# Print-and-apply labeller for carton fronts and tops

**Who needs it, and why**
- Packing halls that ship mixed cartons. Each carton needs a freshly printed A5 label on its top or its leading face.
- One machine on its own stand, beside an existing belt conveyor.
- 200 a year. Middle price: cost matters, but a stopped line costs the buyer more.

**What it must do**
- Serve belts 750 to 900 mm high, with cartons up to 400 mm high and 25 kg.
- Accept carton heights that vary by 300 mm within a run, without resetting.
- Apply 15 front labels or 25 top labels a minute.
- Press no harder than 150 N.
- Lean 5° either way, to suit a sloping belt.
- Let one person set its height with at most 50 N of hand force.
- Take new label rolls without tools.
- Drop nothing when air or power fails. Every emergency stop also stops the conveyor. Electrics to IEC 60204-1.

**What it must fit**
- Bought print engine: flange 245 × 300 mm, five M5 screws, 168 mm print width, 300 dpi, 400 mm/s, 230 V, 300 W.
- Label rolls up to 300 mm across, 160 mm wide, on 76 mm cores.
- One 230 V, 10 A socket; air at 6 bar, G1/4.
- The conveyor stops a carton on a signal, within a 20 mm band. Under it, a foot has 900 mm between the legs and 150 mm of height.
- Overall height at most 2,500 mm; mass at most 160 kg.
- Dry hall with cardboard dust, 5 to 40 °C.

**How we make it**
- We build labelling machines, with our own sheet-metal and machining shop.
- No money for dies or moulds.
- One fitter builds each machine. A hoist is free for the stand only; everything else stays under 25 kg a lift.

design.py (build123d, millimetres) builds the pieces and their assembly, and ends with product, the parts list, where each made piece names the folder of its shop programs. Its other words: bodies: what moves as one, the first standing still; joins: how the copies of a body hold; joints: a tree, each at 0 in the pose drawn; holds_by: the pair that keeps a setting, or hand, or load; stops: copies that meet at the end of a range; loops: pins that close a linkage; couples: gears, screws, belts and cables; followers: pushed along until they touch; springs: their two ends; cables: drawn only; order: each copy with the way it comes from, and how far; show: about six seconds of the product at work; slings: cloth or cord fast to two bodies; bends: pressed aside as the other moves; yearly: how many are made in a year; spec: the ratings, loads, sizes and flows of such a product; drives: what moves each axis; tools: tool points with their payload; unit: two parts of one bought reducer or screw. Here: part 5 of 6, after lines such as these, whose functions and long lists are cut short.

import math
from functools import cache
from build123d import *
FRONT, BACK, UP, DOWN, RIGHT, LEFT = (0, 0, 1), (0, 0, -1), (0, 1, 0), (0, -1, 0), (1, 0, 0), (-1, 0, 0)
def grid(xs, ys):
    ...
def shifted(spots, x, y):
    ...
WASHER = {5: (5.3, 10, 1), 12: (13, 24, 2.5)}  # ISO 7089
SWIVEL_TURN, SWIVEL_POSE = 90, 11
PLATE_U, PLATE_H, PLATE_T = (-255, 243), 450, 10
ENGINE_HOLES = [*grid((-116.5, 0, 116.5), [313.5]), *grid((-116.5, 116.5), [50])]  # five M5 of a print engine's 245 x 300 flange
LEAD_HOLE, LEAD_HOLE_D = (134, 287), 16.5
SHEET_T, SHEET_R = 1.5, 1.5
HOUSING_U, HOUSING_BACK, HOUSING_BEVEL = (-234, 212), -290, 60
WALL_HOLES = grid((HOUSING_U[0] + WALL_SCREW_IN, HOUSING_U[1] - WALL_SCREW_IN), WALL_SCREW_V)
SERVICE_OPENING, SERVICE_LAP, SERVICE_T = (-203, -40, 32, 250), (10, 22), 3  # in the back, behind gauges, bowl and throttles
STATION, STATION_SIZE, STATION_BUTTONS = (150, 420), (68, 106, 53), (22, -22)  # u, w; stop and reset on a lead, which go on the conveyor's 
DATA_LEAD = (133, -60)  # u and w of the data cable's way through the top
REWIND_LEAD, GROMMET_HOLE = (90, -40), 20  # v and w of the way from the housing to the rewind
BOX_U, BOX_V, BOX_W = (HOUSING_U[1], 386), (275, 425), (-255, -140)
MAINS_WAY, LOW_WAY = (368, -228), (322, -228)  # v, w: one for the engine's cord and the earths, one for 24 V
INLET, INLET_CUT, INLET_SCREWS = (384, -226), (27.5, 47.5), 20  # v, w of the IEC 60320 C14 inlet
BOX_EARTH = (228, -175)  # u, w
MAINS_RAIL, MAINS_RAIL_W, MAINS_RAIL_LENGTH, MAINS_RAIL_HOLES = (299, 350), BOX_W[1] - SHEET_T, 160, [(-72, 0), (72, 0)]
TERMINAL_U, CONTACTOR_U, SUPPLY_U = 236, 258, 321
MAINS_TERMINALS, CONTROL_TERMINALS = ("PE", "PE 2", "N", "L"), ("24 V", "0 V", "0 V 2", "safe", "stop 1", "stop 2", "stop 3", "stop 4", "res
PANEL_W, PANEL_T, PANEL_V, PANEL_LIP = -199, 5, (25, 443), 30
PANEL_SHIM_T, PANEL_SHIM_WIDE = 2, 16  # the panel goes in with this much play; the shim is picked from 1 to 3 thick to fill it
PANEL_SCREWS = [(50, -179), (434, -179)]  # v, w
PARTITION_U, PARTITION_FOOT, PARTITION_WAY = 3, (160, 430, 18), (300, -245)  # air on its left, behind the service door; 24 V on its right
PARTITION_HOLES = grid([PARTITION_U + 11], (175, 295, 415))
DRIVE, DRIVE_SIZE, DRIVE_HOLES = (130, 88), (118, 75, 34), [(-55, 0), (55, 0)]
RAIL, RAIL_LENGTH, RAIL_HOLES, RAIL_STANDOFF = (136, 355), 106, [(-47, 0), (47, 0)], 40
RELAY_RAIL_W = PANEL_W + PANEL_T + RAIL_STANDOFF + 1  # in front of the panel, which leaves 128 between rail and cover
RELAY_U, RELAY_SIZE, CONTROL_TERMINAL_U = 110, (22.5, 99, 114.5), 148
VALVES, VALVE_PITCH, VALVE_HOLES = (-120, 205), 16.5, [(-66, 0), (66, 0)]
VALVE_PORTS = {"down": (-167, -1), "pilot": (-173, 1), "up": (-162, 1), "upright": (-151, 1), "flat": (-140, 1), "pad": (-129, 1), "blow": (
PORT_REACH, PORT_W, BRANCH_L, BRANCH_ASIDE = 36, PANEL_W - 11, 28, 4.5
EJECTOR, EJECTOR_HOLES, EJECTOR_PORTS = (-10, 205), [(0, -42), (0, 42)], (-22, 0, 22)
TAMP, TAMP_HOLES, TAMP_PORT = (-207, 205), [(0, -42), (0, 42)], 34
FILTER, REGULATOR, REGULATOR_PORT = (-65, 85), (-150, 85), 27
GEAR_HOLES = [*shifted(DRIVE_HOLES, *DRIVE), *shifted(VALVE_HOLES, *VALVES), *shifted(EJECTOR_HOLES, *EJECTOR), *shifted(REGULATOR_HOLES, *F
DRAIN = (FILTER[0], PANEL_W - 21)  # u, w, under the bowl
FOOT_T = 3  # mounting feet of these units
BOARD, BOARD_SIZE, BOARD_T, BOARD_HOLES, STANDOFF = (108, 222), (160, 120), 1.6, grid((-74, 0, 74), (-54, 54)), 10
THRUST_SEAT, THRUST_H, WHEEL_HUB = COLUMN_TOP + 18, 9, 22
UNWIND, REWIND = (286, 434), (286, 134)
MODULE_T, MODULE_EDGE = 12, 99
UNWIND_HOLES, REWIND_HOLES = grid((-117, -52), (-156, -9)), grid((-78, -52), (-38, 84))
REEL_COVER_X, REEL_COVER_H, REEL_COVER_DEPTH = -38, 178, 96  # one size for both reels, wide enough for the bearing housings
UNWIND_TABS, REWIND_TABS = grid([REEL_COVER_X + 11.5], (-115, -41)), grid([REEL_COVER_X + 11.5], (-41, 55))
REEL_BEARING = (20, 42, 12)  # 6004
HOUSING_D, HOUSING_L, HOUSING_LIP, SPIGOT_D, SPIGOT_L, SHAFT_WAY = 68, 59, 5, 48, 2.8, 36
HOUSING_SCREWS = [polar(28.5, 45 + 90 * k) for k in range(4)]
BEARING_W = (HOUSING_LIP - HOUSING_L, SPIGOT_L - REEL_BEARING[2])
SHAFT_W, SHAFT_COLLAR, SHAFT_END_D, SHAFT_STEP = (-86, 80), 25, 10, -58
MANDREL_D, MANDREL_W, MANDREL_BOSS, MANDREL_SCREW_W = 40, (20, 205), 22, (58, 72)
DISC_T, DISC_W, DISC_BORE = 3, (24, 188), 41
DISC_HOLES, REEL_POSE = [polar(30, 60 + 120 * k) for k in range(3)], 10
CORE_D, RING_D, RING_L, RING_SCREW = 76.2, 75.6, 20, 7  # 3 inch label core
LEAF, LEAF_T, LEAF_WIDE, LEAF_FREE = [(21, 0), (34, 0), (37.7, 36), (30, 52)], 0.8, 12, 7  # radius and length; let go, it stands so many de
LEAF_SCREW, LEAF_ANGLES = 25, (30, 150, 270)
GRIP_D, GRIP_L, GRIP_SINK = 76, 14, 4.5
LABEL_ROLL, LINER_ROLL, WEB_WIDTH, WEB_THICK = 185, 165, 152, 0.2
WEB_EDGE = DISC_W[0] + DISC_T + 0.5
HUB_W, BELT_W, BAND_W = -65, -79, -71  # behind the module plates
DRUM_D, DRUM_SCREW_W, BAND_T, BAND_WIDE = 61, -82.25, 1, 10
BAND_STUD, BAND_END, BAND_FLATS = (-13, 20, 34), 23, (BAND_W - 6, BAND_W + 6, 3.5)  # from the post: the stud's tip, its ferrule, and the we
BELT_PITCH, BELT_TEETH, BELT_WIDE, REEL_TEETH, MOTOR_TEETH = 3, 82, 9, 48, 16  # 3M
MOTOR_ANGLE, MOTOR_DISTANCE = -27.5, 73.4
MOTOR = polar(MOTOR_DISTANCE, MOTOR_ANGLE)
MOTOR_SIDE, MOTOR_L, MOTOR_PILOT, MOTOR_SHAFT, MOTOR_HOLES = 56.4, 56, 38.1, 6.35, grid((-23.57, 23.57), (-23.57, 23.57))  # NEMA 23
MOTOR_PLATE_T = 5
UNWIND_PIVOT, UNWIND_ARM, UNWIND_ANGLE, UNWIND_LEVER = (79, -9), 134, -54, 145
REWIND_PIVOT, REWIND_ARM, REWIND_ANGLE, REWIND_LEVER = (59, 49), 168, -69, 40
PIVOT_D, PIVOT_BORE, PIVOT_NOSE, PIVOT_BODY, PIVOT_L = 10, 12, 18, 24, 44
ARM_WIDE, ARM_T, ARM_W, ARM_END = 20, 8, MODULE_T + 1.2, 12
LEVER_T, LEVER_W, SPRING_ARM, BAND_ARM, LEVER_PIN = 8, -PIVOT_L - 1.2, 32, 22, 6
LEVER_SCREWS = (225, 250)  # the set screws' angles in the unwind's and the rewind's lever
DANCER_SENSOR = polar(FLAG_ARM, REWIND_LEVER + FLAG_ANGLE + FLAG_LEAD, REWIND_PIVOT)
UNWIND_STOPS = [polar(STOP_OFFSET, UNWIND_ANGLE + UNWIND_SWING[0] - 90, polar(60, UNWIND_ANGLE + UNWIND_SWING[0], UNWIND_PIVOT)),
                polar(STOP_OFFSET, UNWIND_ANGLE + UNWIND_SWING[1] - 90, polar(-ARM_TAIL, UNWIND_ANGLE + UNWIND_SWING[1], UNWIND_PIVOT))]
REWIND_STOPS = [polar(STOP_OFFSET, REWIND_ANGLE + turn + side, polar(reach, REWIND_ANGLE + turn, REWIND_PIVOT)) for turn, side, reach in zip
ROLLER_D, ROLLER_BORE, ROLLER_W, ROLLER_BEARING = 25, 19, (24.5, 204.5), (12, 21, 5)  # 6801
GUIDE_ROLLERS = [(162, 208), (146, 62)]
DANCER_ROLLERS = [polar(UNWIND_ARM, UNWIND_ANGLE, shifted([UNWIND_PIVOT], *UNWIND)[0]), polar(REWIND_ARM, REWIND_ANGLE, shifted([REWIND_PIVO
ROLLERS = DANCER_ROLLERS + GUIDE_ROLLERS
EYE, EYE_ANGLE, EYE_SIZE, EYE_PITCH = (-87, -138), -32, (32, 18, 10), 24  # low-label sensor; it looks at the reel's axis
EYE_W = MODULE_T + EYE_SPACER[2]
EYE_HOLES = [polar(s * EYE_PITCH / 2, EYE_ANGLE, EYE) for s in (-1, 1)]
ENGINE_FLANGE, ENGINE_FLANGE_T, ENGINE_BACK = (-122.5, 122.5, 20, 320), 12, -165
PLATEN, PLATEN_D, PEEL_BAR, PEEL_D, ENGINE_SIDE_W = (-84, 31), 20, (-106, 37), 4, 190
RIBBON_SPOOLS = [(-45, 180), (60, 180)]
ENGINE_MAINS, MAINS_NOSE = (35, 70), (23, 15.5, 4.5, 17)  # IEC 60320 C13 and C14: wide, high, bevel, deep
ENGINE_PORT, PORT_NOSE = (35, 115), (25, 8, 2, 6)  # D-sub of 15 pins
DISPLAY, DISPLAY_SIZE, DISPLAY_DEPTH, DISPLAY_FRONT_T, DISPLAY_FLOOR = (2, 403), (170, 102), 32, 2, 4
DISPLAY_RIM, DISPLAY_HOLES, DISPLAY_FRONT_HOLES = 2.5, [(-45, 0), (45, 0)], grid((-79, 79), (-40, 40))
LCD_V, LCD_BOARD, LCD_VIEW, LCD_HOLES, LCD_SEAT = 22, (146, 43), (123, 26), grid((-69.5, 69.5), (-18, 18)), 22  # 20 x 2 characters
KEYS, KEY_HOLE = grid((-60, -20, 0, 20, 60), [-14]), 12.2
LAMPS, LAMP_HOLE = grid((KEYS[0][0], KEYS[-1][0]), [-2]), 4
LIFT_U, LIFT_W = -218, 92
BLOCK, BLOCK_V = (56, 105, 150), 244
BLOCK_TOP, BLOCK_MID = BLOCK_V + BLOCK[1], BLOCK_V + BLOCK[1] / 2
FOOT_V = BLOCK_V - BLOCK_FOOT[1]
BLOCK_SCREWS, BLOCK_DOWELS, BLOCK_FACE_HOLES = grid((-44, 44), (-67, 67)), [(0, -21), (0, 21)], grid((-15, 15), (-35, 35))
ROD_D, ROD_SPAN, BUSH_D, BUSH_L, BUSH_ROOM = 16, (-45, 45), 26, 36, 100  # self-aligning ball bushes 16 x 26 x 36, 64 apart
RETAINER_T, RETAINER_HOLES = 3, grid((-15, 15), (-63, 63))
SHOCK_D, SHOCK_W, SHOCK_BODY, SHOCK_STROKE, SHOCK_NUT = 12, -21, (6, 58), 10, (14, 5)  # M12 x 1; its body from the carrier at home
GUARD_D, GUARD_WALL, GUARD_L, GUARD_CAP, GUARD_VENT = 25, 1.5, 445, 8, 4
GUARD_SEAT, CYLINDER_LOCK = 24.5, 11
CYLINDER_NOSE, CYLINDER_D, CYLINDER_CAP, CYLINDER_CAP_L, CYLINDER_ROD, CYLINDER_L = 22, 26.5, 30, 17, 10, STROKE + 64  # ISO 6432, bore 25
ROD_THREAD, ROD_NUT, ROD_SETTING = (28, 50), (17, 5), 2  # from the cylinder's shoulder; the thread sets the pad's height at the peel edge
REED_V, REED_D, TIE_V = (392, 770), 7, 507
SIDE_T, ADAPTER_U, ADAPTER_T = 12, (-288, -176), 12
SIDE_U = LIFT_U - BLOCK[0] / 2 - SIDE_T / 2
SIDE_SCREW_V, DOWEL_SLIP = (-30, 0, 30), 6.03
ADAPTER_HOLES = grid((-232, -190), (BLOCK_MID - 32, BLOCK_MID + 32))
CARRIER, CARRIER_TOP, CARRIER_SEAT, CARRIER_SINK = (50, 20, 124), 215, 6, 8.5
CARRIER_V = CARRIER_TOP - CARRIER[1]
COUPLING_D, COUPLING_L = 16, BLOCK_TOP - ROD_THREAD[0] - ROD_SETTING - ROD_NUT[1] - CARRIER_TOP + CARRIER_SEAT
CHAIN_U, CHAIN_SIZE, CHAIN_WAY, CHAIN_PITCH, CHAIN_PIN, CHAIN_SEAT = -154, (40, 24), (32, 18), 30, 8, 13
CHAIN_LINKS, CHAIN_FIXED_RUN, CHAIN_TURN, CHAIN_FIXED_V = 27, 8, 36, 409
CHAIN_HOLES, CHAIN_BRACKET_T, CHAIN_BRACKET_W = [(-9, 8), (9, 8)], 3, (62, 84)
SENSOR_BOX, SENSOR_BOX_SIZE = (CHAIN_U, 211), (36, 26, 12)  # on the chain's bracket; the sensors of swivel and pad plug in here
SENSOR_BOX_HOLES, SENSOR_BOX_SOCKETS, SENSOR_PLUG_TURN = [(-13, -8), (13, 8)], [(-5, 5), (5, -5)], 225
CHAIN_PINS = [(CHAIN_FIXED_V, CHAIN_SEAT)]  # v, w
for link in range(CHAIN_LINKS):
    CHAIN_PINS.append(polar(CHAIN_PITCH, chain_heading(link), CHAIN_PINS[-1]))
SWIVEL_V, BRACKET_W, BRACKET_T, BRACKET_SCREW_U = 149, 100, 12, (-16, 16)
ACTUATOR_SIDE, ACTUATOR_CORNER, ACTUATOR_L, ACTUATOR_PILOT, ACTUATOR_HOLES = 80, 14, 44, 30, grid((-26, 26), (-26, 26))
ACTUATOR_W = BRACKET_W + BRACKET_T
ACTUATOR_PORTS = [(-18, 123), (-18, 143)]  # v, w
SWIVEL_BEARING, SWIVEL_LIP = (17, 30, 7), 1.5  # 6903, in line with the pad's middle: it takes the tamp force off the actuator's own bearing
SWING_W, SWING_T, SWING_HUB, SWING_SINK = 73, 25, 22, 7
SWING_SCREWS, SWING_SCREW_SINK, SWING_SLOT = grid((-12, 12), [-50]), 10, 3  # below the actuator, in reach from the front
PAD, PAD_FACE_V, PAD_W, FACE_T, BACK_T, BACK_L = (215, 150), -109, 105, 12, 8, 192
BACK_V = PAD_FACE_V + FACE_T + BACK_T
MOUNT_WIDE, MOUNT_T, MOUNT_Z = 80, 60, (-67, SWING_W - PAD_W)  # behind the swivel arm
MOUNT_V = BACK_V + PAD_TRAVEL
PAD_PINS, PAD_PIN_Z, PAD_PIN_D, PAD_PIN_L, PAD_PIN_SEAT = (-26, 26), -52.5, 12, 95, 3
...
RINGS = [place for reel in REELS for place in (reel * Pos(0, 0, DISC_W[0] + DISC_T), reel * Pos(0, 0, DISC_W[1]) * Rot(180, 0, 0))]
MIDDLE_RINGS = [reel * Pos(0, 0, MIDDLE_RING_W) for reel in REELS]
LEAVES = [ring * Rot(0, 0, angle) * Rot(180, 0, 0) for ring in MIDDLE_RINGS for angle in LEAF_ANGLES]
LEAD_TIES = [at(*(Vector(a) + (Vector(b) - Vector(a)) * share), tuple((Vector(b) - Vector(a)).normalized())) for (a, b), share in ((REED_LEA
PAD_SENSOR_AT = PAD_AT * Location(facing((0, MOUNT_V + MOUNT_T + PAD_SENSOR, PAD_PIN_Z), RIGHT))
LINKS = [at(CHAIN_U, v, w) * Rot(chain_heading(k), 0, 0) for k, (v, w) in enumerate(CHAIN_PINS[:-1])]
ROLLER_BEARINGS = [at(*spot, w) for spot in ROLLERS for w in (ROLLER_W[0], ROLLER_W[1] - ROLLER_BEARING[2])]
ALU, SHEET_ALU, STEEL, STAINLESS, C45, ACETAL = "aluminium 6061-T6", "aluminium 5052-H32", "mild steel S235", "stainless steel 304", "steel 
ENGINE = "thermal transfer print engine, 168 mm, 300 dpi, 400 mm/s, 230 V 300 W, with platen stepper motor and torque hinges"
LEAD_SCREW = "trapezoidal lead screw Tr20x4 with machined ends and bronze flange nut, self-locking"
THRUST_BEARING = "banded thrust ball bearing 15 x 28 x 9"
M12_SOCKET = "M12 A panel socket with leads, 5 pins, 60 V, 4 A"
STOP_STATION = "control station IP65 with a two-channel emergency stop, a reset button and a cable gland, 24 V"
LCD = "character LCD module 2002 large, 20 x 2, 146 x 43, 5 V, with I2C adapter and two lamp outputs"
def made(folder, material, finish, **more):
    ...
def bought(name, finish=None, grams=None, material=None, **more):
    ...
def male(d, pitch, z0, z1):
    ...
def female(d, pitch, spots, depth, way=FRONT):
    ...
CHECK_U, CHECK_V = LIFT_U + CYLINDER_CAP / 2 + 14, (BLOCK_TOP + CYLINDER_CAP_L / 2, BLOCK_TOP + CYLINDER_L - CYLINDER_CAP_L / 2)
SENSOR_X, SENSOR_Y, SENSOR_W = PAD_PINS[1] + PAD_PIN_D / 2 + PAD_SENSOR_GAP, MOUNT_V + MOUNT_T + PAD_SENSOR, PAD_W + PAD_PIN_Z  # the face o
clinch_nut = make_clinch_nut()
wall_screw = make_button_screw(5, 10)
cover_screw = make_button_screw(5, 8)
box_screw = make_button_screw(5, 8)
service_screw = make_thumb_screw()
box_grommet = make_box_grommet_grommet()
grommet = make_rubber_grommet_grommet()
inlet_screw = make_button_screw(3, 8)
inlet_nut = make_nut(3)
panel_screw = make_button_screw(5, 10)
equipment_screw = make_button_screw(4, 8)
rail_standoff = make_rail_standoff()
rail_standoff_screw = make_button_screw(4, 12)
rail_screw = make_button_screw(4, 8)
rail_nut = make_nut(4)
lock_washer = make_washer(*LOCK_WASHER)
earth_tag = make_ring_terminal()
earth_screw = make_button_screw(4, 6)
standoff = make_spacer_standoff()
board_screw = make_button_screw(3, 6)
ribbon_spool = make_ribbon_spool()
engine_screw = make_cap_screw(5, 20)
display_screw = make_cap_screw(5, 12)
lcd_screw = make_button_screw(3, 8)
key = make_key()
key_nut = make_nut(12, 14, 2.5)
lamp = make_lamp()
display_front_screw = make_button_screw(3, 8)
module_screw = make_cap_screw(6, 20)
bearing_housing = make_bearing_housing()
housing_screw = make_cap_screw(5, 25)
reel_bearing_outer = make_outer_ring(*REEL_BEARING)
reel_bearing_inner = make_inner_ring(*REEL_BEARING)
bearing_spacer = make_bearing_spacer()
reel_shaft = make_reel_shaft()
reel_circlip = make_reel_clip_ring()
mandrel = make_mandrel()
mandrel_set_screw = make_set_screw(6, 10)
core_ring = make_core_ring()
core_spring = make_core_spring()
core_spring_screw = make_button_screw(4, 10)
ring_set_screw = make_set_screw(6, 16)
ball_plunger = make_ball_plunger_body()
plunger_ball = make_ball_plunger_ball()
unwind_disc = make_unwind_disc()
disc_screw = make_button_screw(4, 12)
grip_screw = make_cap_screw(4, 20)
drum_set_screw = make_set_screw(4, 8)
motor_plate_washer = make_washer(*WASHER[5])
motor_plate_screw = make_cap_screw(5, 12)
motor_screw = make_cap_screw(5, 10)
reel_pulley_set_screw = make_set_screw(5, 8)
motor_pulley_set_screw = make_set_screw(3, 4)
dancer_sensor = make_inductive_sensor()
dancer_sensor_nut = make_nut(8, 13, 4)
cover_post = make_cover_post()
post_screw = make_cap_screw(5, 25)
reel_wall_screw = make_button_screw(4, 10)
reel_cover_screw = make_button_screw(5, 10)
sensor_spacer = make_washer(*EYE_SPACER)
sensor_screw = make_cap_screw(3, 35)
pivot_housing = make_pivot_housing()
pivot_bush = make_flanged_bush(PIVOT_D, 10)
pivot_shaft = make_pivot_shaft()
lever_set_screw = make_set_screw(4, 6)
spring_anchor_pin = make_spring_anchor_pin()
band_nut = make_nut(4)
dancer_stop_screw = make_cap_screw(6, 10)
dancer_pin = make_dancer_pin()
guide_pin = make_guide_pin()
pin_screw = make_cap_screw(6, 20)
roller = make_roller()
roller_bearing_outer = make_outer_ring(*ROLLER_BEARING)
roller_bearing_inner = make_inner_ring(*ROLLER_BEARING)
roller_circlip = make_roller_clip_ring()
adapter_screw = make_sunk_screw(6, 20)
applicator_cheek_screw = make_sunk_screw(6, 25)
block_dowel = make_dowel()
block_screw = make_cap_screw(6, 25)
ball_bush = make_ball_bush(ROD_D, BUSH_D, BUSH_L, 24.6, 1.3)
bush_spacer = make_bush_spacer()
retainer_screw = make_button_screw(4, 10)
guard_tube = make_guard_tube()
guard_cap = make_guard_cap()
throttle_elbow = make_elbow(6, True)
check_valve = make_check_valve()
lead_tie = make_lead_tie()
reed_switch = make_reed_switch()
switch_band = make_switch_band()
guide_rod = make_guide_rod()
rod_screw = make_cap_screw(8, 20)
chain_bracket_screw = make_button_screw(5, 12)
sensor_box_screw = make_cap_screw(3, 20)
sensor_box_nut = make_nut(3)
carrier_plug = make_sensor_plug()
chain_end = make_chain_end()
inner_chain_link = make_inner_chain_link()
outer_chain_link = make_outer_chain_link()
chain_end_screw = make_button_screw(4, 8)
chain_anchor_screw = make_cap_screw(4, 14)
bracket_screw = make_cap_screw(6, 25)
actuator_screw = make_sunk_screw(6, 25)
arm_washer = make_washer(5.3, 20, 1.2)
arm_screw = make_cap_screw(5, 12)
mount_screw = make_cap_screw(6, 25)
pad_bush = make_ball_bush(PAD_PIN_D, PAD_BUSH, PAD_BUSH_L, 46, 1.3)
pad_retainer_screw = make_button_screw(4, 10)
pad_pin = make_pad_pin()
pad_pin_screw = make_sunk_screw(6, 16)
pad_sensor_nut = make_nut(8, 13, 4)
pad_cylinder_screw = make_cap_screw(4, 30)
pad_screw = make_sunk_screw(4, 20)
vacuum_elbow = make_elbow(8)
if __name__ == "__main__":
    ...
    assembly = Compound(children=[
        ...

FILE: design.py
        *[place * BEHIND_TWO_SHEETS * clinch_nut for place in COVER_SCREWS + BOX_FIXINGS + LID_FIXINGS + [place * Pos(0, 0, SHEET_T - SERVICE_T) for place in SERVICE_FIXINGS]],  # Clinch nut
        *[place * wall_screw for place in within(ORIGIN, on(WALL_HOLES, -PLATE_T - SHEET_T), BACK)],  # Wall screw
        ORIGIN * make_housing_floor(),  # Housing floor-1
        ORIGIN * make_housing_cover(),  # Housing cover-1
        at(0, 0, HOUSING_BACK) * make_cable_hood(),  # Cable hood-1
        at(0, 0, HOUSING_BACK - SERVICE_T) * make_service_door(),  # Service door-1
        *[place * service_screw for place in SERVICE_FIXINGS],  # Service screw
        *[place * cover_screw for place in COVER_SCREWS + LID_FIXINGS],  # Cover screw
        ORIGIN * make_connection_box(),  # Connection box-1
        ORIGIN * make_connection_lid(),  # Connection lid-1
        *[place * box_screw for place in BOX_FIXINGS],  # Box screw
        *[at(BOX_U[0] + SHEET_T, *way, RIGHT) * box_grommet for way in (MAINS_WAY, LOW_WAY)],  # Box grommet
        at(*LEAD_HOLE, -PLATE_T) * make_panel_grommet(LEAD_HOLE_D, 13.5, PLATE_T),  # Lead grommet-1
        *[place * grommet for place in [*[at(u, *REWIND_LEAD, RIGHT) for u in (HOUSING_U[1], REWIND[0] + REEL_COVER_X + SHEET_T)], at(DATA_LEAD[0], PLATE_H, DATA_LEAD[1], UP), at(DRAIN[0], 0, DRAIN[1], DOWN), at(PARTITION_U + SHEET_T, *PARTITION_WAY, RIGHT)]],  # Grommet
        INLET_AT * make_mains_inlet(),  # Mains inlet-1
        *[place * inlet_screw for place in within(INLET_AT, on(grid((-INLET_SCREWS, INLET_SCREWS), [0]), 3))],  # Inlet screw
        *[place * inlet_nut for place in within(INLET_AT, on(grid((-INLET_SCREWS, INLET_SCREWS), [0]), -SHEET_T), BACK)],  # Inlet nut
        AIR_INLET_AT * make_air_inlet(),  # Air inlet-1
        AIR_INLET_AT * Pos(0, 0, -SHEET_T - 3) * make_nut(16, 19, 3),  # Air inlet nut-1
        STOP_AT * make_stop_button(),  # Emergency stop button-1
        STOP_AT * Pos(0, 0, -SHEET_T - 6) * make_nut(22, 26, 6),  # Stop button nut-1
        STATION_AT * make_stop_station(),  # Stop station-1
        STATION_AT * Pos(0, STATION_BUTTONS[0], STATION_SIZE[2]) * make_stop_button(),  # Stop station button-1
        STATION_AT * Pos(0, STATION_BUTTONS[1], STATION_SIZE[2]) * make_reset_button(),  # Reset button-1
        PANEL_AT * make_equipment_panel(),  # Equipment panel-1
        at(HOUSING_U[1] - SHEET_T - PANEL_SHIM_T, 0, PANEL_SCREWS[0][1], RIGHT) * make_panel_shim(),  # Panel shim-1
        *[at(u, v, w, way) * panel_screw for u, way in zip(HOUSING_U, (LEFT, RIGHT)) for v, w in PANEL_SCREWS],  # Panel screw
        at(PARTITION_U, 0, PANEL_W) * make_partition(),  # Partition-1
        *[place * equipment_screw for place in within(PANEL_AT, on(PARTITION_HOLES, -SHEET_T), BACK)],  # Partition screw
        PANEL_AT * Pos(*DRIVE) * make_stepper_drive(),  # Stepper drive-1
        PANEL_AT * Pos(*VALVES) * make_valve_terminal(),  # Valve terminal-1
        at(VALVE_PORTS["pilot"][0], VALVES[1] + PORT_REACH, PORT_W, UP) * make_pilot_branch(),  # Pilot branch-1
        PANEL_AT * Pos(*EJECTOR) * make_ejector(),  # Vacuum ejector-1
        PANEL_AT * Pos(*FILTER) * make_regulator(42),  # Filter regulator-1
        PANEL_AT * Pos(*REGULATOR) * make_regulator(8),  # Vacuum regulator-1
        PANEL_AT * Pos(*TAMP) * make_tamp_regulator(),  # Tamp regulator-1
        *[place * equipment_screw for place in within(PANEL_AT, on(GEAR_HOLES, -FOOT_T), BACK)],  # Equipment screw
        *[place * rail_standoff for place in within(PANEL_AT, on(shifted(RAIL_HOLES, *RAIL), PANEL_T))],  # Rail standoff
        *[place * rail_standoff_screw for place in within(PANEL_AT, on(shifted(RAIL_HOLES, *RAIL), 0), BACK)],  # Rail standoff screw
        RAIL_AT * make_din_rail(RAIL_LENGTH, RAIL_HOLES),  # DIN rail-1
        MAINS_RAIL_AT * make_din_rail(MAINS_RAIL_LENGTH, MAINS_RAIL_HOLES),  # Mains rail-1
        *[place * rail_screw for place in within(RAIL_AT, on(RAIL_HOLES, 0)) + within(MAINS_RAIL_AT, on(MAINS_RAIL_HOLES, SHEET_T))],  # Rail screw
        *[place * rail_nut for place in within(MAINS_RAIL_AT, on(MAINS_RAIL_HOLES, -1), BACK)],  # Rail nut
        at(RELAY_U, RAIL[1], RELAY_RAIL_W) * make_safety_relay(),  # Safety relay-1
        at(CONTROL_TERMINAL_U, RAIL[1], RELAY_RAIL_W) * make_terminals(CONTROL_TERMINALS),  # Control terminals-1
        at(SUPPLY_U, MAINS_RAIL[1], MAINS_RAIL_W) * make_power_supply(),  # Power supply-1
        at(CONTACTOR_U, MAINS_RAIL[1], MAINS_RAIL_W) * make_contactor(),  # Engine contactor-1
        at(TERMINAL_U, MAINS_RAIL[1], MAINS_RAIL_W) * make_terminals(MAINS_TERMINALS),  # Mains terminals-1
        *[place * lock_washer for place in EARTHS + CHAIN_END_SCREWS],  # Lock washer
        *[place * earth_tag for place in [place * ON_LOCK_WASHER for place in EARTHS]],  # Earth tag
        *[place * earth_screw for place in [place * ON_TAG for place in EARTHS[:2]]],  # Earth screw
        at(BOX_EARTH[0], BOX_V[0], BOX_EARTH[1], DOWN) * make_button_screw(4, 8),  # Earth stud-1
        EARTHS[2] * ON_TAG * make_nut(4),  # Earth nut-1
        *[place * standoff for place in within(PANEL_AT, on(shifted(BOARD_HOLES, *BOARD), 0), BACK)],  # Standoff
        BOARD_AT * make_control_board(),  # Control board-1
        *[place * board_screw for place in within(BOARD_AT, on(BOARD_HOLES, BOARD_T))],  # Board screw
        ORIGIN * make_engine_frame(),  # Engine frame-1
        ORIGIN * make_engine_hood(),  # Engine hood-1
        ORIGIN * make_engine_door(),  # Engine door-1
        ORIGIN * make_engine_window(),  # Engine window-1
        ORIGIN * make_engine_console(),  # Engine console-1
        ORIGIN * make_engine_screen(),  # Engine screen-1
        at(*PLATEN, 0) * make_platen(),  # Platen-1
        ORIGIN * make_print_head(),  # Print head-1
        ORIGIN * make_head_latch(),  # Head latch-1
        *[place * ribbon_spool for place in within(ORIGIN, on(RIBBON_SPOOLS, ENGINE_FLANGE_T))],  # Ribbon spool
        *[place * engine_screw for place in within(ORIGIN, on(ENGINE_HOLES, ENGINE_FLANGE_T))],  # Engine screw
        at(*ENGINE_MAINS, ENGINE_BACK) * make_engine_plug(MAINS_NOSE, 30, 21, 40),  # Engine mains plug-1
        at(*ENGINE_PORT, ENGINE_BACK) * make_engine_plug(PORT_NOSE, 40, 15, 40),  # Engine signal plug-1
        DISPLAY_AT * make_display_case(),  # Display case-1
        *[place * display_screw for place in within(DISPLAY_AT, on(DISPLAY_HOLES, DISPLAY_FLOOR))],  # Display screw
        at(DISPLAY[0], DISPLAY[1] - DISPLAY_SIZE[1] / 2, DISPLAY_DEPTH / 2, DOWN) * make_gland(),  # Display gland-1
        DISPLAY_AT * Pos(0, LCD_V, LCD_SEAT) * make_lcd(),  # LCD module-1
        DISPLAY_AT * Pos(0, LCD_V, LCD_SEAT) * make_lcd_screen(),  # LCD screen-1
        *[place * lcd_screw for place in within(DISPLAY_AT, on(shifted(LCD_HOLES, 0, LCD_V), LCD_SEAT + 1.6))],  # LCD screw
        DISPLAY_AT * Pos(0, 0, DISPLAY_DEPTH) * make_display_front(),  # Display front-1
        *[place * key for place in within(DISPLAY_AT, on(KEYS, DISPLAY_DEPTH + DISPLAY_FRONT_T))],  # Key
        *[place * key_nut for place in within(DISPLAY_AT, on(KEYS, DISPLAY_DEPTH), BACK)],  # Key nut
        *[place * lamp for place in within(DISPLAY_AT, on(LAMPS, DISPLAY_DEPTH + DISPLAY_FRONT_T))],  # Display lamp
        *[place * display_front_screw for place in within(DISPLAY_AT, on(DISPLAY_FRONT_HOLES, DISPLAY_DEPTH + DISPLAY_FRONT_T))],  # Display front screw
        UNWIND_AT * make_unwind_plate(),  # Unwind plate-1
        REWIND_AT * make_rewind_plate(),  # Rewind plate-1
        *[place * module_screw for place in within(UNWIND_AT, on(UNWIND_HOLES, MODULE_T)) + within(REWIND_AT, on(REWIND_HOLES, MODULE_T))],  # Module screw
        *[place * bearing_housing for place in [UNWIND_AT, REWIND_AT]],  # Bearing housing
        *[place * housing_screw for place in within(UNWIND_AT, on(HOUSING_SCREWS, MODULE_T)) + within(REWIND_AT, on(HOUSING_SCREWS, MODULE_T))],  # Housing screw
        *[reel * Pos(0, 0, w) * reel_bearing_outer for reel in REELS for w in BEARING_W],  # Reel bearing outer
        *[reel * Pos(0, 0, w) * reel_bearing_inner for reel in REELS for w in BEARING_W],  # Reel bearing inner
        *[reel * Pos(0, 0, BEARING_W[0] + REEL_BEARING[2]) * bearing_spacer for reel in REELS],  # Bearing spacer
        *[place * reel_shaft for place in REELS],  # Reel shaft
        *[reel * Pos(0, 0, BEARING_W[0] - 1.25) * reel_circlip for reel in REELS],  # Reel circlip
        *[place * mandrel for place in REELS],  # Mandrel
        *[place * mandrel_set_screw for reel in REELS for place in within(reel, [(REEL_BEARING[0] / 2 - 1 + 10, 0, w) for w in MANDREL_SCREW_W], RIGHT)],  # Mandrel set screw
        *[place * core_ring for place in RINGS + MIDDLE_RINGS],  # Core ring
        *[place * core_spring for place in LEAVES],  # Core spring
        *[place * Pos(LEAF_SCREW, 0, LEAF_T) * core_spring_screw for place in LEAVES],  # Core spring screw
        *[place * ring_set_screw for ring in RINGS[::2] + MIDDLE_RINGS for place in within(ring, [(MANDREL_D / 2 + 16, 0, RING_SCREW)], RIGHT)],  # Ring set screw
        *[place * ball_plunger for ring in RINGS[1::2] for place in within(ring, [(MANDREL_D / 2 + 0.2, 0, RING_SCREW)], LEFT)],  # Ball plunger
        *[place * plunger_ball for ring in RINGS[1::2] for place in within(ring, [(MANDREL_D / 2 + 0.2, 0, RING_SCREW)], LEFT)],  # Plunger ball
        *[REELS[0] * Pos(0, 0, w) * unwind_disc for w in DISC_W],  # Unwind disc
        REELS[1] * Pos(0, 0, DISC_W[0]) * make_rewind_inner_disc(),  # Rewind inner disc-1
        REELS[1] * Pos(0, 0, DISC_W[1]) * make_rewind_outer_disc(),  # Rewind outer disc-1
        *[place * disc_screw for ring in (RINGS[0], *RINGS[2:]) for place in within(ring, on(DISC_HOLES, -DISC_T), BACK)],  # Disc screw
        REELS[0] * Pos(0, 0, DISC_W[1] + DISC_T) * make_hub_grip(),  # Hub grip-1
        *[place * grip_screw for place in within(REELS[0], on(DISC_HOLES, DISC_W[1] + DISC_T + GRIP_L - GRIP_SINK))],  # Grip screw
        REELS[0] * make_brake_drum(),  # Brake drum-1
        *[place * drum_set_screw for place in within(REELS[0], [(SHAFT_END_D / 2 - 1 + 8, 0, DRUM_SCREW_W)], RIGHT)],  # Drum set screw
        UNWIND_AT * Pos(0, 0, BAND_W) * make_brake_band(),  # Brake band-1
        BAND_STUD_AT * make_band_stud(),  # Band stud-1
        *[place * band_nut for way in (FRONT, BACK) for place in within(BAND_STUD_AT, [(0, 0, way[2] * BAND_FLATS[2])], way)],  # Band nut
        BAND_POST_AT * make_band_post(),  # Band post-1

        REWIND_AT * Pos(0, 0, -HOUSING_L - MOTOR_PLATE_T) * make_motor_plate(),  # Motor plate-1
        *[place * motor_plate_washer for place in within(REWIND_AT, on(HOUSING_SCREWS, -HOUSING_L - MOTOR_PLATE_T), BACK)],  # Motor plate washer
        *[place * motor_plate_screw for place in within(REWIND_AT, on(HOUSING_SCREWS, -HOUSING_L - MOTOR_PLATE_T - WASHER[5][2]), BACK)],  # Motor plate screw
        REWIND_AT * Pos(*MOTOR, -HOUSING_L) * make_stepper(),  # Rewind stepper-1
        MOTOR_AT * Pos(0, 0, -HOUSING_L) * make_stepper_shaft(),  # Rewind stepper shaft-1
        *[place * motor_screw for place in within(REWIND_AT, on(shifted(MOTOR_HOLES, *MOTOR), 5 - HOUSING_L))],  # Motor screw
        REELS[1] * Pos(0, 0, HUB_W) * make_pulley(REEL_TEETH, SHAFT_END_D, 26, 5),  # Reel pulley-1
        *[place * reel_pulley_set_screw for place in within(REELS[1], [(SHAFT_END_D / 2 - 1 + 8, 0, HUB_W - 3.75)], RIGHT)],  # Reel pulley set screw
        MOTOR_AT * Pos(0, 0, HUB_W) * make_pulley(MOTOR_TEETH, MOTOR_SHAFT, 15, 3),  # Motor pulley-1
        *[place * motor_pulley_set_screw for place in within(MOTOR_AT, [(MOTOR_SHAFT / 2 - 0.5 + 4, 0, HUB_W - 3.75)], RIGHT)],  # Motor pulley set screw
        at(*REWIND, BELT_W, turn=MOTOR_ANGLE) * make_belt(),  # Timing belt-1
        *[place * dancer_sensor for place in within(REWIND_AT, on([DANCER_SENSOR], LEVER_W - LEVER_T - 1.5), BACK)],  # Dancer sensor
        *[place * dancer_sensor_nut for place in within(REWIND_AT, on([DANCER_SENSOR], -HOUSING_L - MOTOR_PLATE_T), BACK)],  # Dancer sensor nut
        *[place * cover_post for place in within(ORIGIN, on([POSTS[0], *POSTS[2:]], 0))],  # Cover post
        *[place * post_screw for place in within(ORIGIN, on(POSTS, MODULE_T))],  # Post screw
        UNWIND_AT * make_unwind_wall(),  # Unwind wall-1
        REWIND_AT * make_rewind_wall(),  # Rewind wall-1
        *[place * reel_wall_screw for place in within(UNWIND_AT, on(UNWIND_TABS, -SHEET_T), BACK) + within(REWIND_AT, on(REWIND_TABS, -SHEET_T), BACK)],  # Reel wall screw
        UNWIND_AT * make_unwind_cover(),  # Unwind cover-1
        REWIND_AT * make_rewind_cover(),  # Rewind cover-1
        *[place * reel_cover_screw for place in within(ORIGIN, on(POSTS, -REEL_COVER_DEPTH), BACK)],  # Reel cover screw
        *[place * sensor_spacer for place in within(UNWIND_AT, on(EYE_HOLES, MODULE_T))],  # Sensor spacer
        UNWIND_AT * Pos(*EYE, EYE_W) * Rot(0, 0, EYE_ANGLE) * make_low_label_eye(),  # Low-label sensor-1
        *[place * sensor_screw for place in within(UNWIND_AT, on(EYE_HOLES, EYE_W + EYE_SIZE[2] - 3))],  # Sensor screw
        *[place * pivot_housing for place in within(ORIGIN, on(PIVOTS, 0))],  # Pivot housing
        *[at(*pivot, w, way) * pivot_bush for pivot in PIVOTS for w, way in ((MODULE_T, FRONT), (-PIVOT_L, BACK))],  # Pivot bush
        *[lever * Rot(0, 0, angle) * pivot_shaft for lever, angle in zip(LEVERS, LEVER_SCREWS)],  # Pivot shaft
        at(*PIVOTS[0], ARM_W, turn=UNWIND_ANGLE) * make_unwind_arm(),  # Unwind arm-1
        at(*PIVOTS[1], ARM_W, turn=REWIND_ANGLE) * make_rewind_arm(),  # Rewind arm-1
        LEVERS[0] * Pos(0, 0, LEVER_W - LEVER_T) * make_dancer_lever(),  # Dancer lever-1
        LEVERS[1] * Pos(0, 0, LEVER_W - LEVER_T) * make_rewind_lever(),  # Rewind lever-1
        *[place * lever_set_screw for lever, angle in zip(LEVERS, LEVER_SCREWS) for place in within(lever * Rot(0, 0, angle), [(PIVOT_D / 2 - 1 + 6, 0, LEVER_W - LEVER_T / 2)], RIGHT)],  # Lever set screw
        *[place * spring_anchor_pin for place in within(ORIGIN, on(PINS[::2], 0))],  # Spring anchor pin
        at(*PINS[1], 0) * make_band_pin(),  # Band pin-1
        SPRINGS[0] * make_dancer_spring(),  # Dancer spring-1
        SPRINGS[1] * make_rewind_spring(),  # Rewind spring-1
        *[place * dancer_stop_screw for place in within(UNWIND_AT, on(UNWIND_STOPS, MODULE_T)) + within(REWIND_AT, on(REWIND_STOPS, MODULE_T))],  # Dancer stop screw
        *[place * dancer_pin for place in within(ORIGIN, on(DANCER_ROLLERS, 0))],  # Dancer pin
        *[place * guide_pin for place in within(ORIGIN, on(GUIDE_ROLLERS, 0))],  # Guide pin
        *[place * pin_screw for place in within(ORIGIN, on(DANCER_ROLLERS, ARM_W) + on(GUIDE_ROLLERS, -PLATE_T), BACK)],  # Pin screw
        *[place * roller for place in within(ORIGIN, on(ROLLERS, 0))],  # Roller
        *[place * roller_bearing_outer for place in ROLLER_BEARINGS],  # Roller bearing outer
        *[place * roller_bearing_inner for place in ROLLER_BEARINGS],  # Roller bearing inner
        *[place * roller_circlip for place in within(ORIGIN, on(ROLLERS, ROLLER_W[1] + 0.35))],  # Roller circlip
        at(LIFT_U, BLOCK_MID, 0) * make_adapter_plate(),  # Adapter plate-1
        at(SIDE_U, BLOCK_MID, LIFT_W) * make_applicator_cheek(),  # Applicator cheek-1
        *[place * adapter_screw for place in within(ORIGIN, on(ADAPTER_HOLES, ADAPTER_T))],  # Adapter screw
        *[at(SIDE_U, BLOCK_MID + v, 0, BACK) * applicator_cheek_screw for v in SIDE_SCREW_V],  # Applicator cheek screw
        BLOCK_AT * make_guide_block(),  # Guide block-1
        *[place * block_dowel for place in within(BLOCK_AT, [(10 - BLOCK[0] / 2, v, w) for v, w in BLOCK_DOWELS], LEFT)],  # Block dowel
        *[place * block_screw for place in within(BLOCK_AT, [(-BLOCK[0] / 2 - SIDE_T, v, w) for v, w in BLOCK_SCREWS], LEFT)],  # Block screw
        *[at(LIFT_U, FOOT_V + v, LIFT_W + w, UP) * ball_bush for v in (BUSH_ROOM - BUSH_L - 0.2, 0) for w in ROD_SPAN],  # Ball bush
        *[at(LIFT_U, FOOT_V + BUSH_L, LIFT_W + w, UP) * bush_spacer for w in ROD_SPAN],  # Bush spacer
        at(LIFT_U, FOOT_V, LIFT_W, DOWN) * make_bush_retainer(),  # Bush retainer-1
        *[at(LIFT_U + u, FOOT_V - RETAINER_T, LIFT_W + w, DOWN) * retainer_screw for u, w in RETAINER_HOLES],  # Retainer screw
        SHOCK_AT * make_shock_absorber(),  # Shock absorber-1
        SHOCK_AT * make_shock_absorber_plunger(),  # Shock absorber plunger-1
        at(LIFT_U, FOOT_V - RETAINER_T, LIFT_W + SHOCK_W, DOWN) * make_nut(SHOCK_D, *SHOCK_NUT),  # Shock absorber nut-1
        *[at(LIFT_U, FOOT_V + BUSH_ROOM, LIFT_W + w, UP) * guard_tube for w in ROD_SPAN],  # Guard tube
        *[at(LIFT_U, FOOT_V + BUSH_ROOM + GUARD_L, LIFT_W + w, UP) * guard_cap for w in ROD_SPAN],  # Guard cap
        at(LIFT_U, BLOCK_TOP, LIFT_W, UP) * make_cylinder_barrel(),  # Lift cylinder-1
        at(LIFT_U, BLOCK_TOP, LIFT_W, UP) * make_cylinder_rod(),  # Lift cylinder rod-1
        at(LIFT_U + CYLINDER_NOSE / 2 + 16, BLOCK_TOP - CYLINDER_LOCK, LIFT_W, RIGHT) * make_set_screw(6, 16),  # Cylinder set screw-1
        at(LIFT_U, CARRIER_TOP - CARRIER_SEAT + COUPLING_L, LIFT_W, UP) * make_nut(CYLINDER_ROD, *ROD_NUT),  # Rod nut-1
        *[at(LIFT_U + CYLINDER_CAP / 2, v, LIFT_W, RIGHT, x) * check_valve for v, x in zip(CHECK_V, (BACK, DOWN))],  # Lift check valve
        *[at(LIFT_U + ACTUATOR_SIDE / 2, SWIVEL_V + v, w, RIGHT) * throttle_elbow for v, w in ACTUATOR_PORTS],  # Throttle elbow
        *[at(LIFT_U, v, LIFT_W, UP) * reed_switch for v in REED_V],  # Reed switch
        *[at(LIFT_U, v, LIFT_W, UP) * switch_band for v in REED_V],  # Switch band
        at(LIFT_U, TIE_V, LIFT_W, UP) * make_cable_tie(),  # Cable tie-1
        *[place * lead_tie for place in LEAD_TIES],  # Lead tie
        *[at(LIFT_U, CARRIER_TOP - CARRIER_SEAT, LIFT_W + w, UP) * guide_rod for w in ROD_SPAN],  # Guide rod
        at(LIFT_U, CARRIER_TOP - CARRIER_SEAT, LIFT_W, UP) * make_rod_coupling(),  # Rod coupling-1
        CARRIER_AT * make_carrier(),  # Carrier-1
        *[place * rod_screw for place in within(CARRIER_AT, [(0, CARRIER_SINK, w) for w in (*ROD_SPAN, 0)], DOWN)],  # Rod screw
        at(LIFT_U + CARRIER[0] / 2, CARRIER_V, 0) * make_chain_bracket(),  # Chain bracket-1
        *[at(LIFT_U + CARRIER[0] / 2 + CHAIN_BRACKET_T, CARRIER_V + CARRIER[1] / 2, w, RIGHT) * chain_bracket_screw for w in CHAIN_BRACKET_W],  # Chain bracket screw
        SENSOR_BOX_AT * make_sensor_box(),  # Sensor box-1
        *[place * sensor_box_screw for place in within(SENSOR_BOX_AT, on(SENSOR_BOX_HOLES, SENSOR_BOX_SIZE[2]))],  # Sensor box screw
        *[place * sensor_box_nut for place in within(SENSOR_BOX_AT, on(SENSOR_BOX_HOLES, -CHAIN_BRACKET_T), BACK)],  # Sensor box nut
        *[SENSOR_BOX_AT * Pos(x, y, SENSOR_BOX_SIZE[2]) * Rot(0, 0, SENSOR_PLUG_TURN) * carrier_plug for x, y in SENSOR_BOX_SOCKETS],  # Sensor plug
        *[place * chain_end for place in [LINKS[0], at(CHAIN_U, *CHAIN_PINS[-1], BACK, LEFT)]],  # Chain end
        *[place * inner_chain_link for place in LINKS[1:-1:2]],  # Inner chain link
        *[place * outer_chain_link for place in LINKS[2:-1:2]],  # Outer chain link
        *[place * chain_end_screw for place in [place * ON_LOCK_WASHER for place in CHAIN_END_SCREWS]],  # Chain end screw
        *[place * chain_anchor_screw for place in within(ORIGIN, on(shifted(CHAIN_HOLES, CHAIN_U, CHAIN_FIXED_V), -PLATE_T), BACK)],  # Chain anchor screw
        at(LIFT_U, SWIVEL_V, BRACKET_W) * make_swivel_bracket(),  # Swivel bracket-1
        at(LIFT_U, SWIVEL_V, BRACKET_W + SWIVEL_LIP) * make_outer_ring(*SWIVEL_BEARING),  # Swivel bearing outer-1
        at(LIFT_U, SWIVEL_V, BRACKET_W + SWIVEL_LIP) * make_inner_ring(*SWIVEL_BEARING),  # Swivel bearing inner-1
        *[at(LIFT_U + u, CARRIER_TOP - 7, BRACKET_W + BRACKET_T / 2, UP) * bracket_screw for u in BRACKET_SCREW_U],  # Bracket screw
        at(LIFT_U, SWIVEL_V, ACTUATOR_W) * make_actuator_body(),  # Swivel actuator-1
        at(LIFT_U, SWIVEL_V, ACTUATOR_W + ACTUATOR_L, turn=-SWIVEL_POSE) * make_actuator_cap(),  # Swivel actuator cap-1
        SWIVEL_AT * Pos(0, 0, ACTUATOR_W) * make_actuator_shaft(),  # Swivel actuator shaft-1
        *[place * actuator_screw for place in within(at(LIFT_U, SWIVEL_V, BRACKET_W), on(ACTUATOR_HOLES, 0), BACK)],  # Actuator screw
        SWIVEL_AT * Pos(0, 0, SWING_W) * make_swivel_arm(),  # Swivel arm-1
        *[place * arm_washer for place in within(SWIVEL_AT, [(0, 0, SWING_W + SWING_SINK)], BACK)],  # Arm washer
        *[place * arm_screw for place in within(SWIVEL_AT, [(0, 0, SWING_W + SWING_SINK - 1.2)], BACK)],  # Arm screw
        PAD_AT * Pos(0, MOUNT_V, 0) * make_pad_mount(),  # Pad mount-1
        *[place * mount_screw for place in within(SWIVEL_AT, on(SWING_SCREWS, SWING_W + SWING_T - SWING_SCREW_SINK))],  # Mount screw
        *[place * pad_bush for place in within(PAD_AT, [(x, MOUNT_V + MOUNT_T - PAD_BUSH_L - 0.3, PAD_PIN_Z) for x in PAD_PINS], UP)],  # Pad bush
        PAD_AT * Pos(0, MOUNT_V + MOUNT_T, 0) * make_pad_retainer(),  # Pad retainer-1
        *[place * pad_retainer_screw for place in within(PAD_AT, [(x, MOUNT_V + MOUNT_T + SHEET_T, z) for x, z in PAD_RETAINER_HOLES], UP)],  # Pad retainer screw
        PAD_SENSOR_AT * Pos(0, 0, SENSOR_X) * make_inductive_sensor(),  # Pad sensor-1
        *[PAD_SENSOR_AT * Pos(0, 0, MOUNT_WIDE / 2 + x) * pad_sensor_nut for x in (-4, SHEET_T)],  # Pad sensor nut
        PAD_AT * Location(facing((0, BACK_V, PAD_PIN_Z), UP)) * make_pad_spring(),  # Pad spring-1
        PAD_AT * Location(facing((0, BACK_V, PAD_PIN_Z), UP)) * make_shoulder_screw(),  # Pad shoulder screw-1
        PAD_CYLINDER_AT * make_pad_cylinder(),  # Pad cylinder-1
        PAD_CYLINDER_AT * make_pad_cylinder_rod(),  # Pad cylinder rod-1
        *[place * pad_cylinder_screw for place in within(PAD_CYLINDER_AT, [(PAD_CYLINDER[0] / 2, -y, z) for z, y in PAD_CYLINDER_HOLES], RIGHT)],  # Pad cylinder screw
        PAD_CYLINDER_AT * Location(facing((PAD_CYLINDER[0] / 2, 0, PAD_CYLINDER_PORT), RIGHT, FRONT)) * make_small_elbow(),  # Pad cylinder elbow-1
        PAD_AT * Location(facing((PAD_CYLINDER_X, BACK_V - BACK_T + PAD_ROD_SINK, PAD_PIN_Z), DOWN)) * make_cap_screw(4, 10),  # Pad rod screw-1
        *[place * pad_pin for place in within(PAD_AT, [(x, BACK_V - PAD_PIN_SEAT, PAD_PIN_Z) for x in PAD_PINS], UP)],  # Pad pin
        *[place * pad_pin_screw for place in within(PAD_AT, [(x, BACK_V - BACK_T, PAD_PIN_Z) for x in PAD_PINS], DOWN)],  # Pad pin screw
        PAD_AT * Pos(0, BACK_V - BACK_T, 0) * make_pad_back(),  # Pad back-1
        PAD_AT * Pos(0, PAD_FACE_V, 0) * make_pad_face(),  # Pad face-1
        *[place * pad_screw for place in within(PAD_AT, [(x, PAD_FACE_V, z) for x, z in PAD_SCREWS], DOWN)],  # Pad screw
        *[place * vacuum_elbow for place in within(PAD_AT, [(VACUUM_PORT[0], BACK_V, VACUUM_PORT[1])], UP)],  # Vacuum elbow
        REELS[0] * Pos(0, 0, WEB_EDGE) * make_roll(LABEL_ROLL),  # Label roll-1
        REELS[1] * Pos(0, 0, WEB_EDGE) * make_roll(LINER_ROLL),  # Liner roll-1
        at(0, 0, WEB_EDGE) * make_web(),  # Label web-1
    ])

product = {
    "name": "Print and apply labeller for the front and top of cartons, on a column stand",
    "yearly": 200,
    "pieces": {
        "Foot cross tube": made("foot_cross_tube", STEEL, "#d9650f paint"),
        "Foot rail": made("foot_rail", STEEL, "#d9650f paint"),
        "Foot pad": made("foot_pad", STEEL, "#d9650f paint"),
        "Foot lug": made("foot_lug", STEEL, "#d9650f paint"),
        "Tube plug": bought("tube end plug 60 x 60 x 3", "black plastic", 24, "LDPE"),
        "Levelling foot": bought("levelling foot M12 x 50, base 50, 450 kg", "zinc steel", 84, "steel", threads=[male(12, 1.75, 0, 50)]),
        "Foot nut": bought("ISO4032 M12"),
        "Column tube": made("column_tube", STEEL, "#d9650f paint"),
        "Column web": made("column_web", STEEL, "#d9650f paint"),
        "Column flange": made("column_flange", STEEL, "#d9650f paint"),
        "Column cap": made("column_cap", STEEL, "#d9650f paint"),
        "Column washer": bought("ISO7089 M12"),
        "Column bolt": bought("ISO4017 M12x30"),
        "Spindle bush": bought("flanged plain bush 15 x 17 x 12, flange 23, plastic", "dark grey plastic", 1.3, "acetal (POM)"),
        "Spindle": bought(LEAD_SCREW, "bright steel", 3420, "steel C45", threads=[male(12, 1.75, THRUST_SEAT + THRUST_H + WHEEL_HUB - 0.5, THRUST_SEAT + THRUST_H + WHEEL_HUB + 19.5)]),
        "Spindle nut": bought(LEAD_SCREW, "bronze", 260, "phosphor bronze"),
        "Nut block": made("nut_block", ALU, "aluminium"),
        "Nut screw": bought("ISO4762 M5x20"),
        "Spindle housing": made("spindle_housing", ALU, "aluminium"),
        "Spindle housing screw": bought("ISO4762 M6x20"),
        "Thrust bearing seat": bought(THRUST_BEARING, "ground steel", 15, "bearing steel 100Cr6"),
        "Thrust bearing washer": bought(THRUST_BEARING, "ground steel", 9, "bearing steel 100Cr6"),
        "Handwheel": bought("disc handwheel 315 with revolving handle, bore 15 with flat", "black plastic", 1350, "PA6-GF30"),
        "Handwheel washer": bought("ISO7089 M12"),
        "Handwheel nut": bought("ISO7040 M12"),
        "Height stop screw": bought("ISO4762 M12x25"),
        "Carriage front": made("carriage_front", ALU, "aluminium"),
        "Carriage back": made("carriage_back", ALU, "aluminium"),
        "Carriage side": made("carriage_side", ALU, "aluminium"),
        "Slide strip": made("slide_strip", ACETAL, "white plastic"),
        "Gib plate": made("gib_plate", STAINLESS, "stainless steel"),
        "Gib screw": bought("ISO4026 M8x20"),
        "Gib nut": bought("ISO4035 M8"),
        "Clamping lever": bought("adjustable clamping lever M8 x 25, lever 63 mm, zinc", "black paint", 75, "zinc", threads=[male(8, 1.25, -CLAMP_LEVER_STUD, 0)]),
        "Nut block screw": bought("ISO4762 M6x30"),
        "Carriage screw": bought("ISO4762 M8x30"),
        "Yoke": made("yoke", STEEL, "light grey paint"),
        "Yoke washer": bought("ISO7089 M12"),
        "Yoke bolt": bought("ISO4017 M12x30"),
        "Tilt plate washer": bought("large washer ISO 7093 M12, 13 x 37 x 3", "zinc steel", 22, "steel"),
        "Tilt washer": bought("serrated lock washer for M12, 13 x 24 x 2.5", "zinc steel", 6, "spring steel"),
        "Tilt bolt": bought("ISO4017 M12x35"),
        "Yoke shim": made("yoke_shim", STAINLESS, "stainless steel"),
        "Base plate": made("base_plate", ALU, "aluminium"),
        "Yoke cheek": made("yoke_cheek", ALU, "aluminium"),
        "Cheek screw": bought("ISO10642 M8x25"),
        "Socket panel": made("socket_panel", STAINLESS, "stainless steel"),
        "Socket panel screw": bought("ISO7380 M4x10"),
        "Socket": bought(M12_SOCKET, "nickel", 21, "brass", threads=[male(16, 1.5, -15, 0), female(12, 1, [(0, 0, 4)], 9)]),
        "Stop socket": bought("M12 A panel socket with leads, 8 pins, 30 V, 2 A", "nickel", 23, "brass", threads=[male(16, 1.5, -15, 0), female(12, 1, [(0, 0, 4)], 9)]),
        "Line socket": bought("M12 B panel socket with leads, 5 pins, 60 V, 4 A", "nickel", 21, "brass", threads=[male(16, 1.5, -15, 0), female(12, 1, [(0, 0, 4)], 9)]),
        "Socket nut": bought("panel nut M16 x 1.5", "nickel", 3, "brass", threads=[female(16, 1.5, [(0, 0, 3)], 3)]),
        "Angled plug": bought("moulded M12 A plug on a sensor lead, 5 pins, angled", "black plastic", 23, "PA6", threads=[male(12, 1, 0, 8.5)]),
        "Straight plug": bought("moulded M12 A plug on a sensor lead, 5 pins, straight", "black plastic", 20, "PA6", threads=[male(12, 1, 0, 8.5)]),
        "Stop loop plug": bought("M12 A bridging plug, 8 pins, that links two pairs of them, straight", "black plastic", 16, "PA6", threads=[male(12, 1, 0, 8.5)]),
        "Station gland": bought("nylon cable gland M12 x 1.5 with strain relief, 6 mm cable", "light grey plastic", 4, "PA6", threads=[male(12, 1.5, -6, 0)]),
        "Station gland nut": bought("panel nut M12 x 1.5", "nickel", 2, "brass", threads=[female(12, 1.5, [(0, 0, 3)], 3)]),
        "Air tube": made("air_tube", STAINLESS, "stainless steel"),
        "Air tube plug": bought("ISO4026 M6x6"),
        "Air tube set screw": bought("ISO4026 M4x6"),
        "Air tube union": bought("push-in reducing union, 10 mm to 6 mm tube, 10 bar", "black plastic", 9, "PBT-GF30"),
        "Left wall": made("left_wall", STAINLESS, "stainless steel"),
        "Right wall": made("right_wall", STAINLESS, "stainless steel"),
        "Clinch nut": bought("CLINCH M5"),
        "Wall screw": bought("ISO7380 M5x10"),
        "Housing floor": made("housing_floor", STAINLESS, "stainless steel"),
        "Housing cover": made("housing_cover", STAINLESS, "stainless steel"),
        "Cable hood": made("cable_hood", STAINLESS, "stainless steel"),
        "Service door": made("service_door", "PC", "clear"),
        "Service screw": bought("knurled thumb screw M5 x 10, with collar, head 20 x 11.5", "stainless steel", 15.4, "stainless steel 303", threads=[male(5, 0.8, -THUMB_SCREW_L, 0)]),
        "Cover screw": bought("ISO7380 M5x8"),
        "Connection box": made("connection_box", STAINLESS, "stainless steel"),
        "Connection lid": made("connection_lid", STAINLESS, "stainless steel"),
        "Box screw": bought("ISO7380 M5x8"),
        "Box grommet": bought("rubber grommet for a 20 mm hole, 20 x 15, 3 mm panel", "black rubber", 2.17, "rubber", flexible=True),
        "Lead grommet": bought("rubber grommet for a 16.5 mm hole, 10 mm panel", "black rubber", 2, "rubber"),
        "Grommet": bought("rubber grommet for a 20 mm hole, 20 x 15, 1.5 mm panel", "black rubber", 1.9, "rubber", flexible=True),
        "Mains inlet": bought("IEC appliance inlet with switch and fuse, C14, 10 A, fuse T 6.3 A, screwed", "black plastic", 30, "PA6-GF30 V0"),
        "Inlet screw": bought("ISO7380 M3x8"),
        "Inlet nut": bought("ISO4032 M3"),
        "Air inlet": bought("push-in bulkhead fitting G1/4 female, 8 mm tube, 10 bar", "nickel", 30, "brass", threads=[male(16, 1.5, -14, 0), female(13.16, 1.337, [(0, 0, 14)], 11)]),
        "Air inlet nut": bought("panel nut M16 x 1.5", "nickel", 3, "brass", threads=[female(16, 1.5, [(0, 0, 3)], 3)]),
        "Emergency stop button": bought("emergency stop button 22 mm, 40 mm head, twist release, 2 NC", "red plastic", 56, "PA6", threads=[male(22, 1.5, -13, 0)]),
        "Stop station": bought(STOP_STATION, "yellow plastic", 170, "PC"),
        "Stop station button": bought(STOP_STATION, "red plastic", 56, "PA6"),
        "Reset button": bought(STOP_STATION, "blue plastic", 34, "PA6"),
        "Stop button nut": bought("panel nut M22 x 1.5", "grey plastic", 4, "PA6", threads=[female(22, 1.5, [(0, 0, 6)], 6)]),
        "Equipment panel": made("equipment_panel", SHEET_ALU, "aluminium"),
        "Panel shim": made("panel_shim", STAINLESS, "stainless steel"),
        "Panel screw": bought("ISO7380 M5x10"),
        "Partition": made("partition", STAINLESS, "stainless steel"),
        "Partition screw": bought("ISO7380 M4x8"),
        "Power supply": bought("switching power supply, class II, finger-safe terminals, 85 to 264 V in, 24 V 6.5 A out, clips on a 35 mm rail", "dark grey plastic", 310, "PC V0"),
        "Stepper drive": bought("stepper driver 20 to 50 V, 4.2 A, step and direction", "black paint", 230, "aluminium"),
        "Valve terminal": bought("pneumatic valve terminal 24 V 7 W: soft-start and dump valve with pilot outlet, two 5/2 and four 3/2 solenoid valves, throttle plates for pad, air assist and blow-off, silenced", "aluminium", 670, "aluminium"),
        "Pilot branch": bought("plug-in Y connector, 4 mm stem to two 4 mm tubes, 10 bar", "black plastic", 4, "PBT-GF30"),
        "Vacuum ejector": bought("vacuum ejector with blow-off port, vacuum filter, silencer and vacuum switch 24 V", "black plastic", 120, "PA6-GF30"),
        "Filter regulator": bought("air filter regulator G1/4 with gauge 0 to 10 bar, automatic drain, bracket and elbows", "grey plastic", 290, "aluminium"),
        "Vacuum regulator": bought("air pressure regulator G1/4 with gauge 0 to 4 bar, bracket and elbows", "grey plastic", 240, "aluminium"),
        "Tamp regulator": bought("in-line air pressure regulator with reverse flow, set to 1.5 bar and sealed, 6 mm tube, with bracket", "grey plastic", 60, "PBT-GF30"),
        "Equipment screw": bought("ISO7380 M4x8"),
        "Rail standoff": bought("female-female hexagon standoff M4 x 40, 7 across flats, steel", "zinc steel", 11, "steel", threads=[female(4, 0.7, [(0, 0, RAIL_STANDOFF)], 10), female(4, 0.7, [(0, 0, 0)], 10, BACK)]),
        "Rail standoff screw": bought("ISO7380 M4x12"),
        "DIN rail": bought("top-hat rail EN 60715 35 x 7.5, 106 long", "zinc steel", 37, "steel"),
        "Mains rail": bought("top-hat rail EN 60715 35 x 7.5, 160 long", "zinc steel", 55, "steel"),
        "Rail screw": bought("ISO7380 M4x8"),
        "Rail nut": bought("ISO4032 M4"),
        "Safety relay": bought("two-channel safety relay 24 V with monitored reset, three safety contacts 6 A and a signal contact, 22.5 x 99 x 114.5, clips on a 35 mm rail", "yellow plastic", 180, "PA6 V0"),
        "Control terminals": bought("row of nine push-in terminals 2.5 mm2 with four clamps each, and a bridge for 0 V, clips on a 35 mm rail", "grey plastic", 95, "PA6 V0"),
        "Engine contactor": bought("installation contactor, coil 24 V 2 W, two poles 230 V 20 A and a mirror contact, clips on a 35 mm rail", "light grey plastic", 130, "PA6 V0"),
        "Mains terminals": bought("row of push-in terminals L, N and two bridged PE, 2.5 mm2, four clamps each, 250 V 20 A, clips on a 35 mm rail", "grey plastic", 55, "PA6 V0"),
        "Lock washer": bought("serrated lock washer for M4, 4.3 x 8 x 1", "zinc steel", 0.2, "spring steel"),
        "Earth tag": bought("ring terminal M4, 1.5 mm2", "tin", 1, "copper"),
        "Earth screw": bought("ISO7380 M4x6"),
        "Earth stud": bought("ISO7380 M4x8"),
        "Earth nut": bought("ISO4032 M4"),
        "Standoff": bought("male-female hexagon standoff M3 x 10 + 6, 5.5 across flats, brass", "brass", 2.2, "brass", threads=[male(3, 0.5, -6, -0.75), female(3, 0.5, [(0, 0, STANDOFF)], 6)]),
        "Control board": made("control_board", "FR4", "green"),
        "Board screw": bought("ISO7380 M3x6"),
        "Engine frame": bought(ENGINE, "aluminium", 11300, "steel and aluminium"),
        "Engine hood": bought(ENGINE, "black paint", 450, "steel"),
        "Engine door": bought(ENGINE, "black paint", 900, "steel"),
        "Engine window": bought(ENGINE, "#14161c plastic", 70, "PC"),
        "Engine console": bought(ENGINE, "grey plastic", 350, "ABS"),
        "Engine screen": bought(ENGINE, "#8fd48a plastic", 10, "glass"),
        "Platen": bought(ENGINE, "black rubber", 150, "steel and rubber"),
        "Print head": bought(ENGINE, "dark grey paint", 600, "aluminium"),
        "Head latch": bought(ENGINE, "#4a6c9b plastic", 20, "PA6"),
        "Ribbon spool": bought(ENGINE, "black plastic", 550, "PA6"),
        "Engine screw": bought("ISO4762 M5x20"),
        "Engine mains plug": bought("moulded IEC 60320 C13 plug on a three-core cord, 10 A", "black plastic", 35, "PVC"),
        "Engine signal plug": bought("moulded D-sub plug on a lead, 15 pins", "grey plastic", 30, "PVC"),
        "Display case": made("display_case", ALU, "aluminium"),
        "Display screw": bought("ISO4762 M5x12"),
        "Display gland": bought("nylon cable gland M12 x 1.5 for a tapped hole, 6 mm cable", "light grey plastic", 4, "PA6", threads=[male(12, 1.5, -6, 0)]),
        "LCD module": bought(LCD, "black plastic", 45, "FR4"),

        "LCD screen": bought(LCD, "#9fd8dc plastic", 30, "glass"),
        "LCD screw": bought("ISO7380 M3x8"),
        "Display front": made("display_front", SHEET_ALU, "#a9a7b4 paint"),
        "Key": bought("flush momentary push button for a 12 mm hole, 24 V", "#3a2f45 plastic", 7, "aluminium", threads=[male(12, 0.75, -14, 0)]),
        "Key nut": bought("panel nut M12 x 0.75", "nickel", 1.3, "brass", threads=[female(12, 0.75, [(0, 0, 2.5)], 2.5)]),
        "Display lamp": bought("LED 3 mm with resistor, 5 V, in a snap-in holder for a 4 mm hole", "dark grey plastic", 0.3, "PA6"),
        "Display front screw": bought("ISO7380 M3x8"),
        "Unwind plate": made("unwind_plate", ALU, "aluminium"),
        "Rewind plate": made("rewind_plate", ALU, "aluminium"),
        "Module screw": bought("ISO4762 M6x20"),
        "Bearing housing": made("bearing_housing", ALU, "aluminium"),
        "Housing screw": bought("ISO4762 M5x25"),
        "Reel bearing outer": bought("BEARING 6004"),
        "Reel bearing inner": bought("BEARING 6004"),
        "Bearing spacer": made("bearing_spacer", ALU, "aluminium"),
        "Reel shaft": made("reel_shaft", C45, "bright steel"),
        "Reel circlip": bought("shaft circlip DIN 471 20 x 1.2, groove 19 x 1.3", "blackened steel", 1.308, "spring steel"),
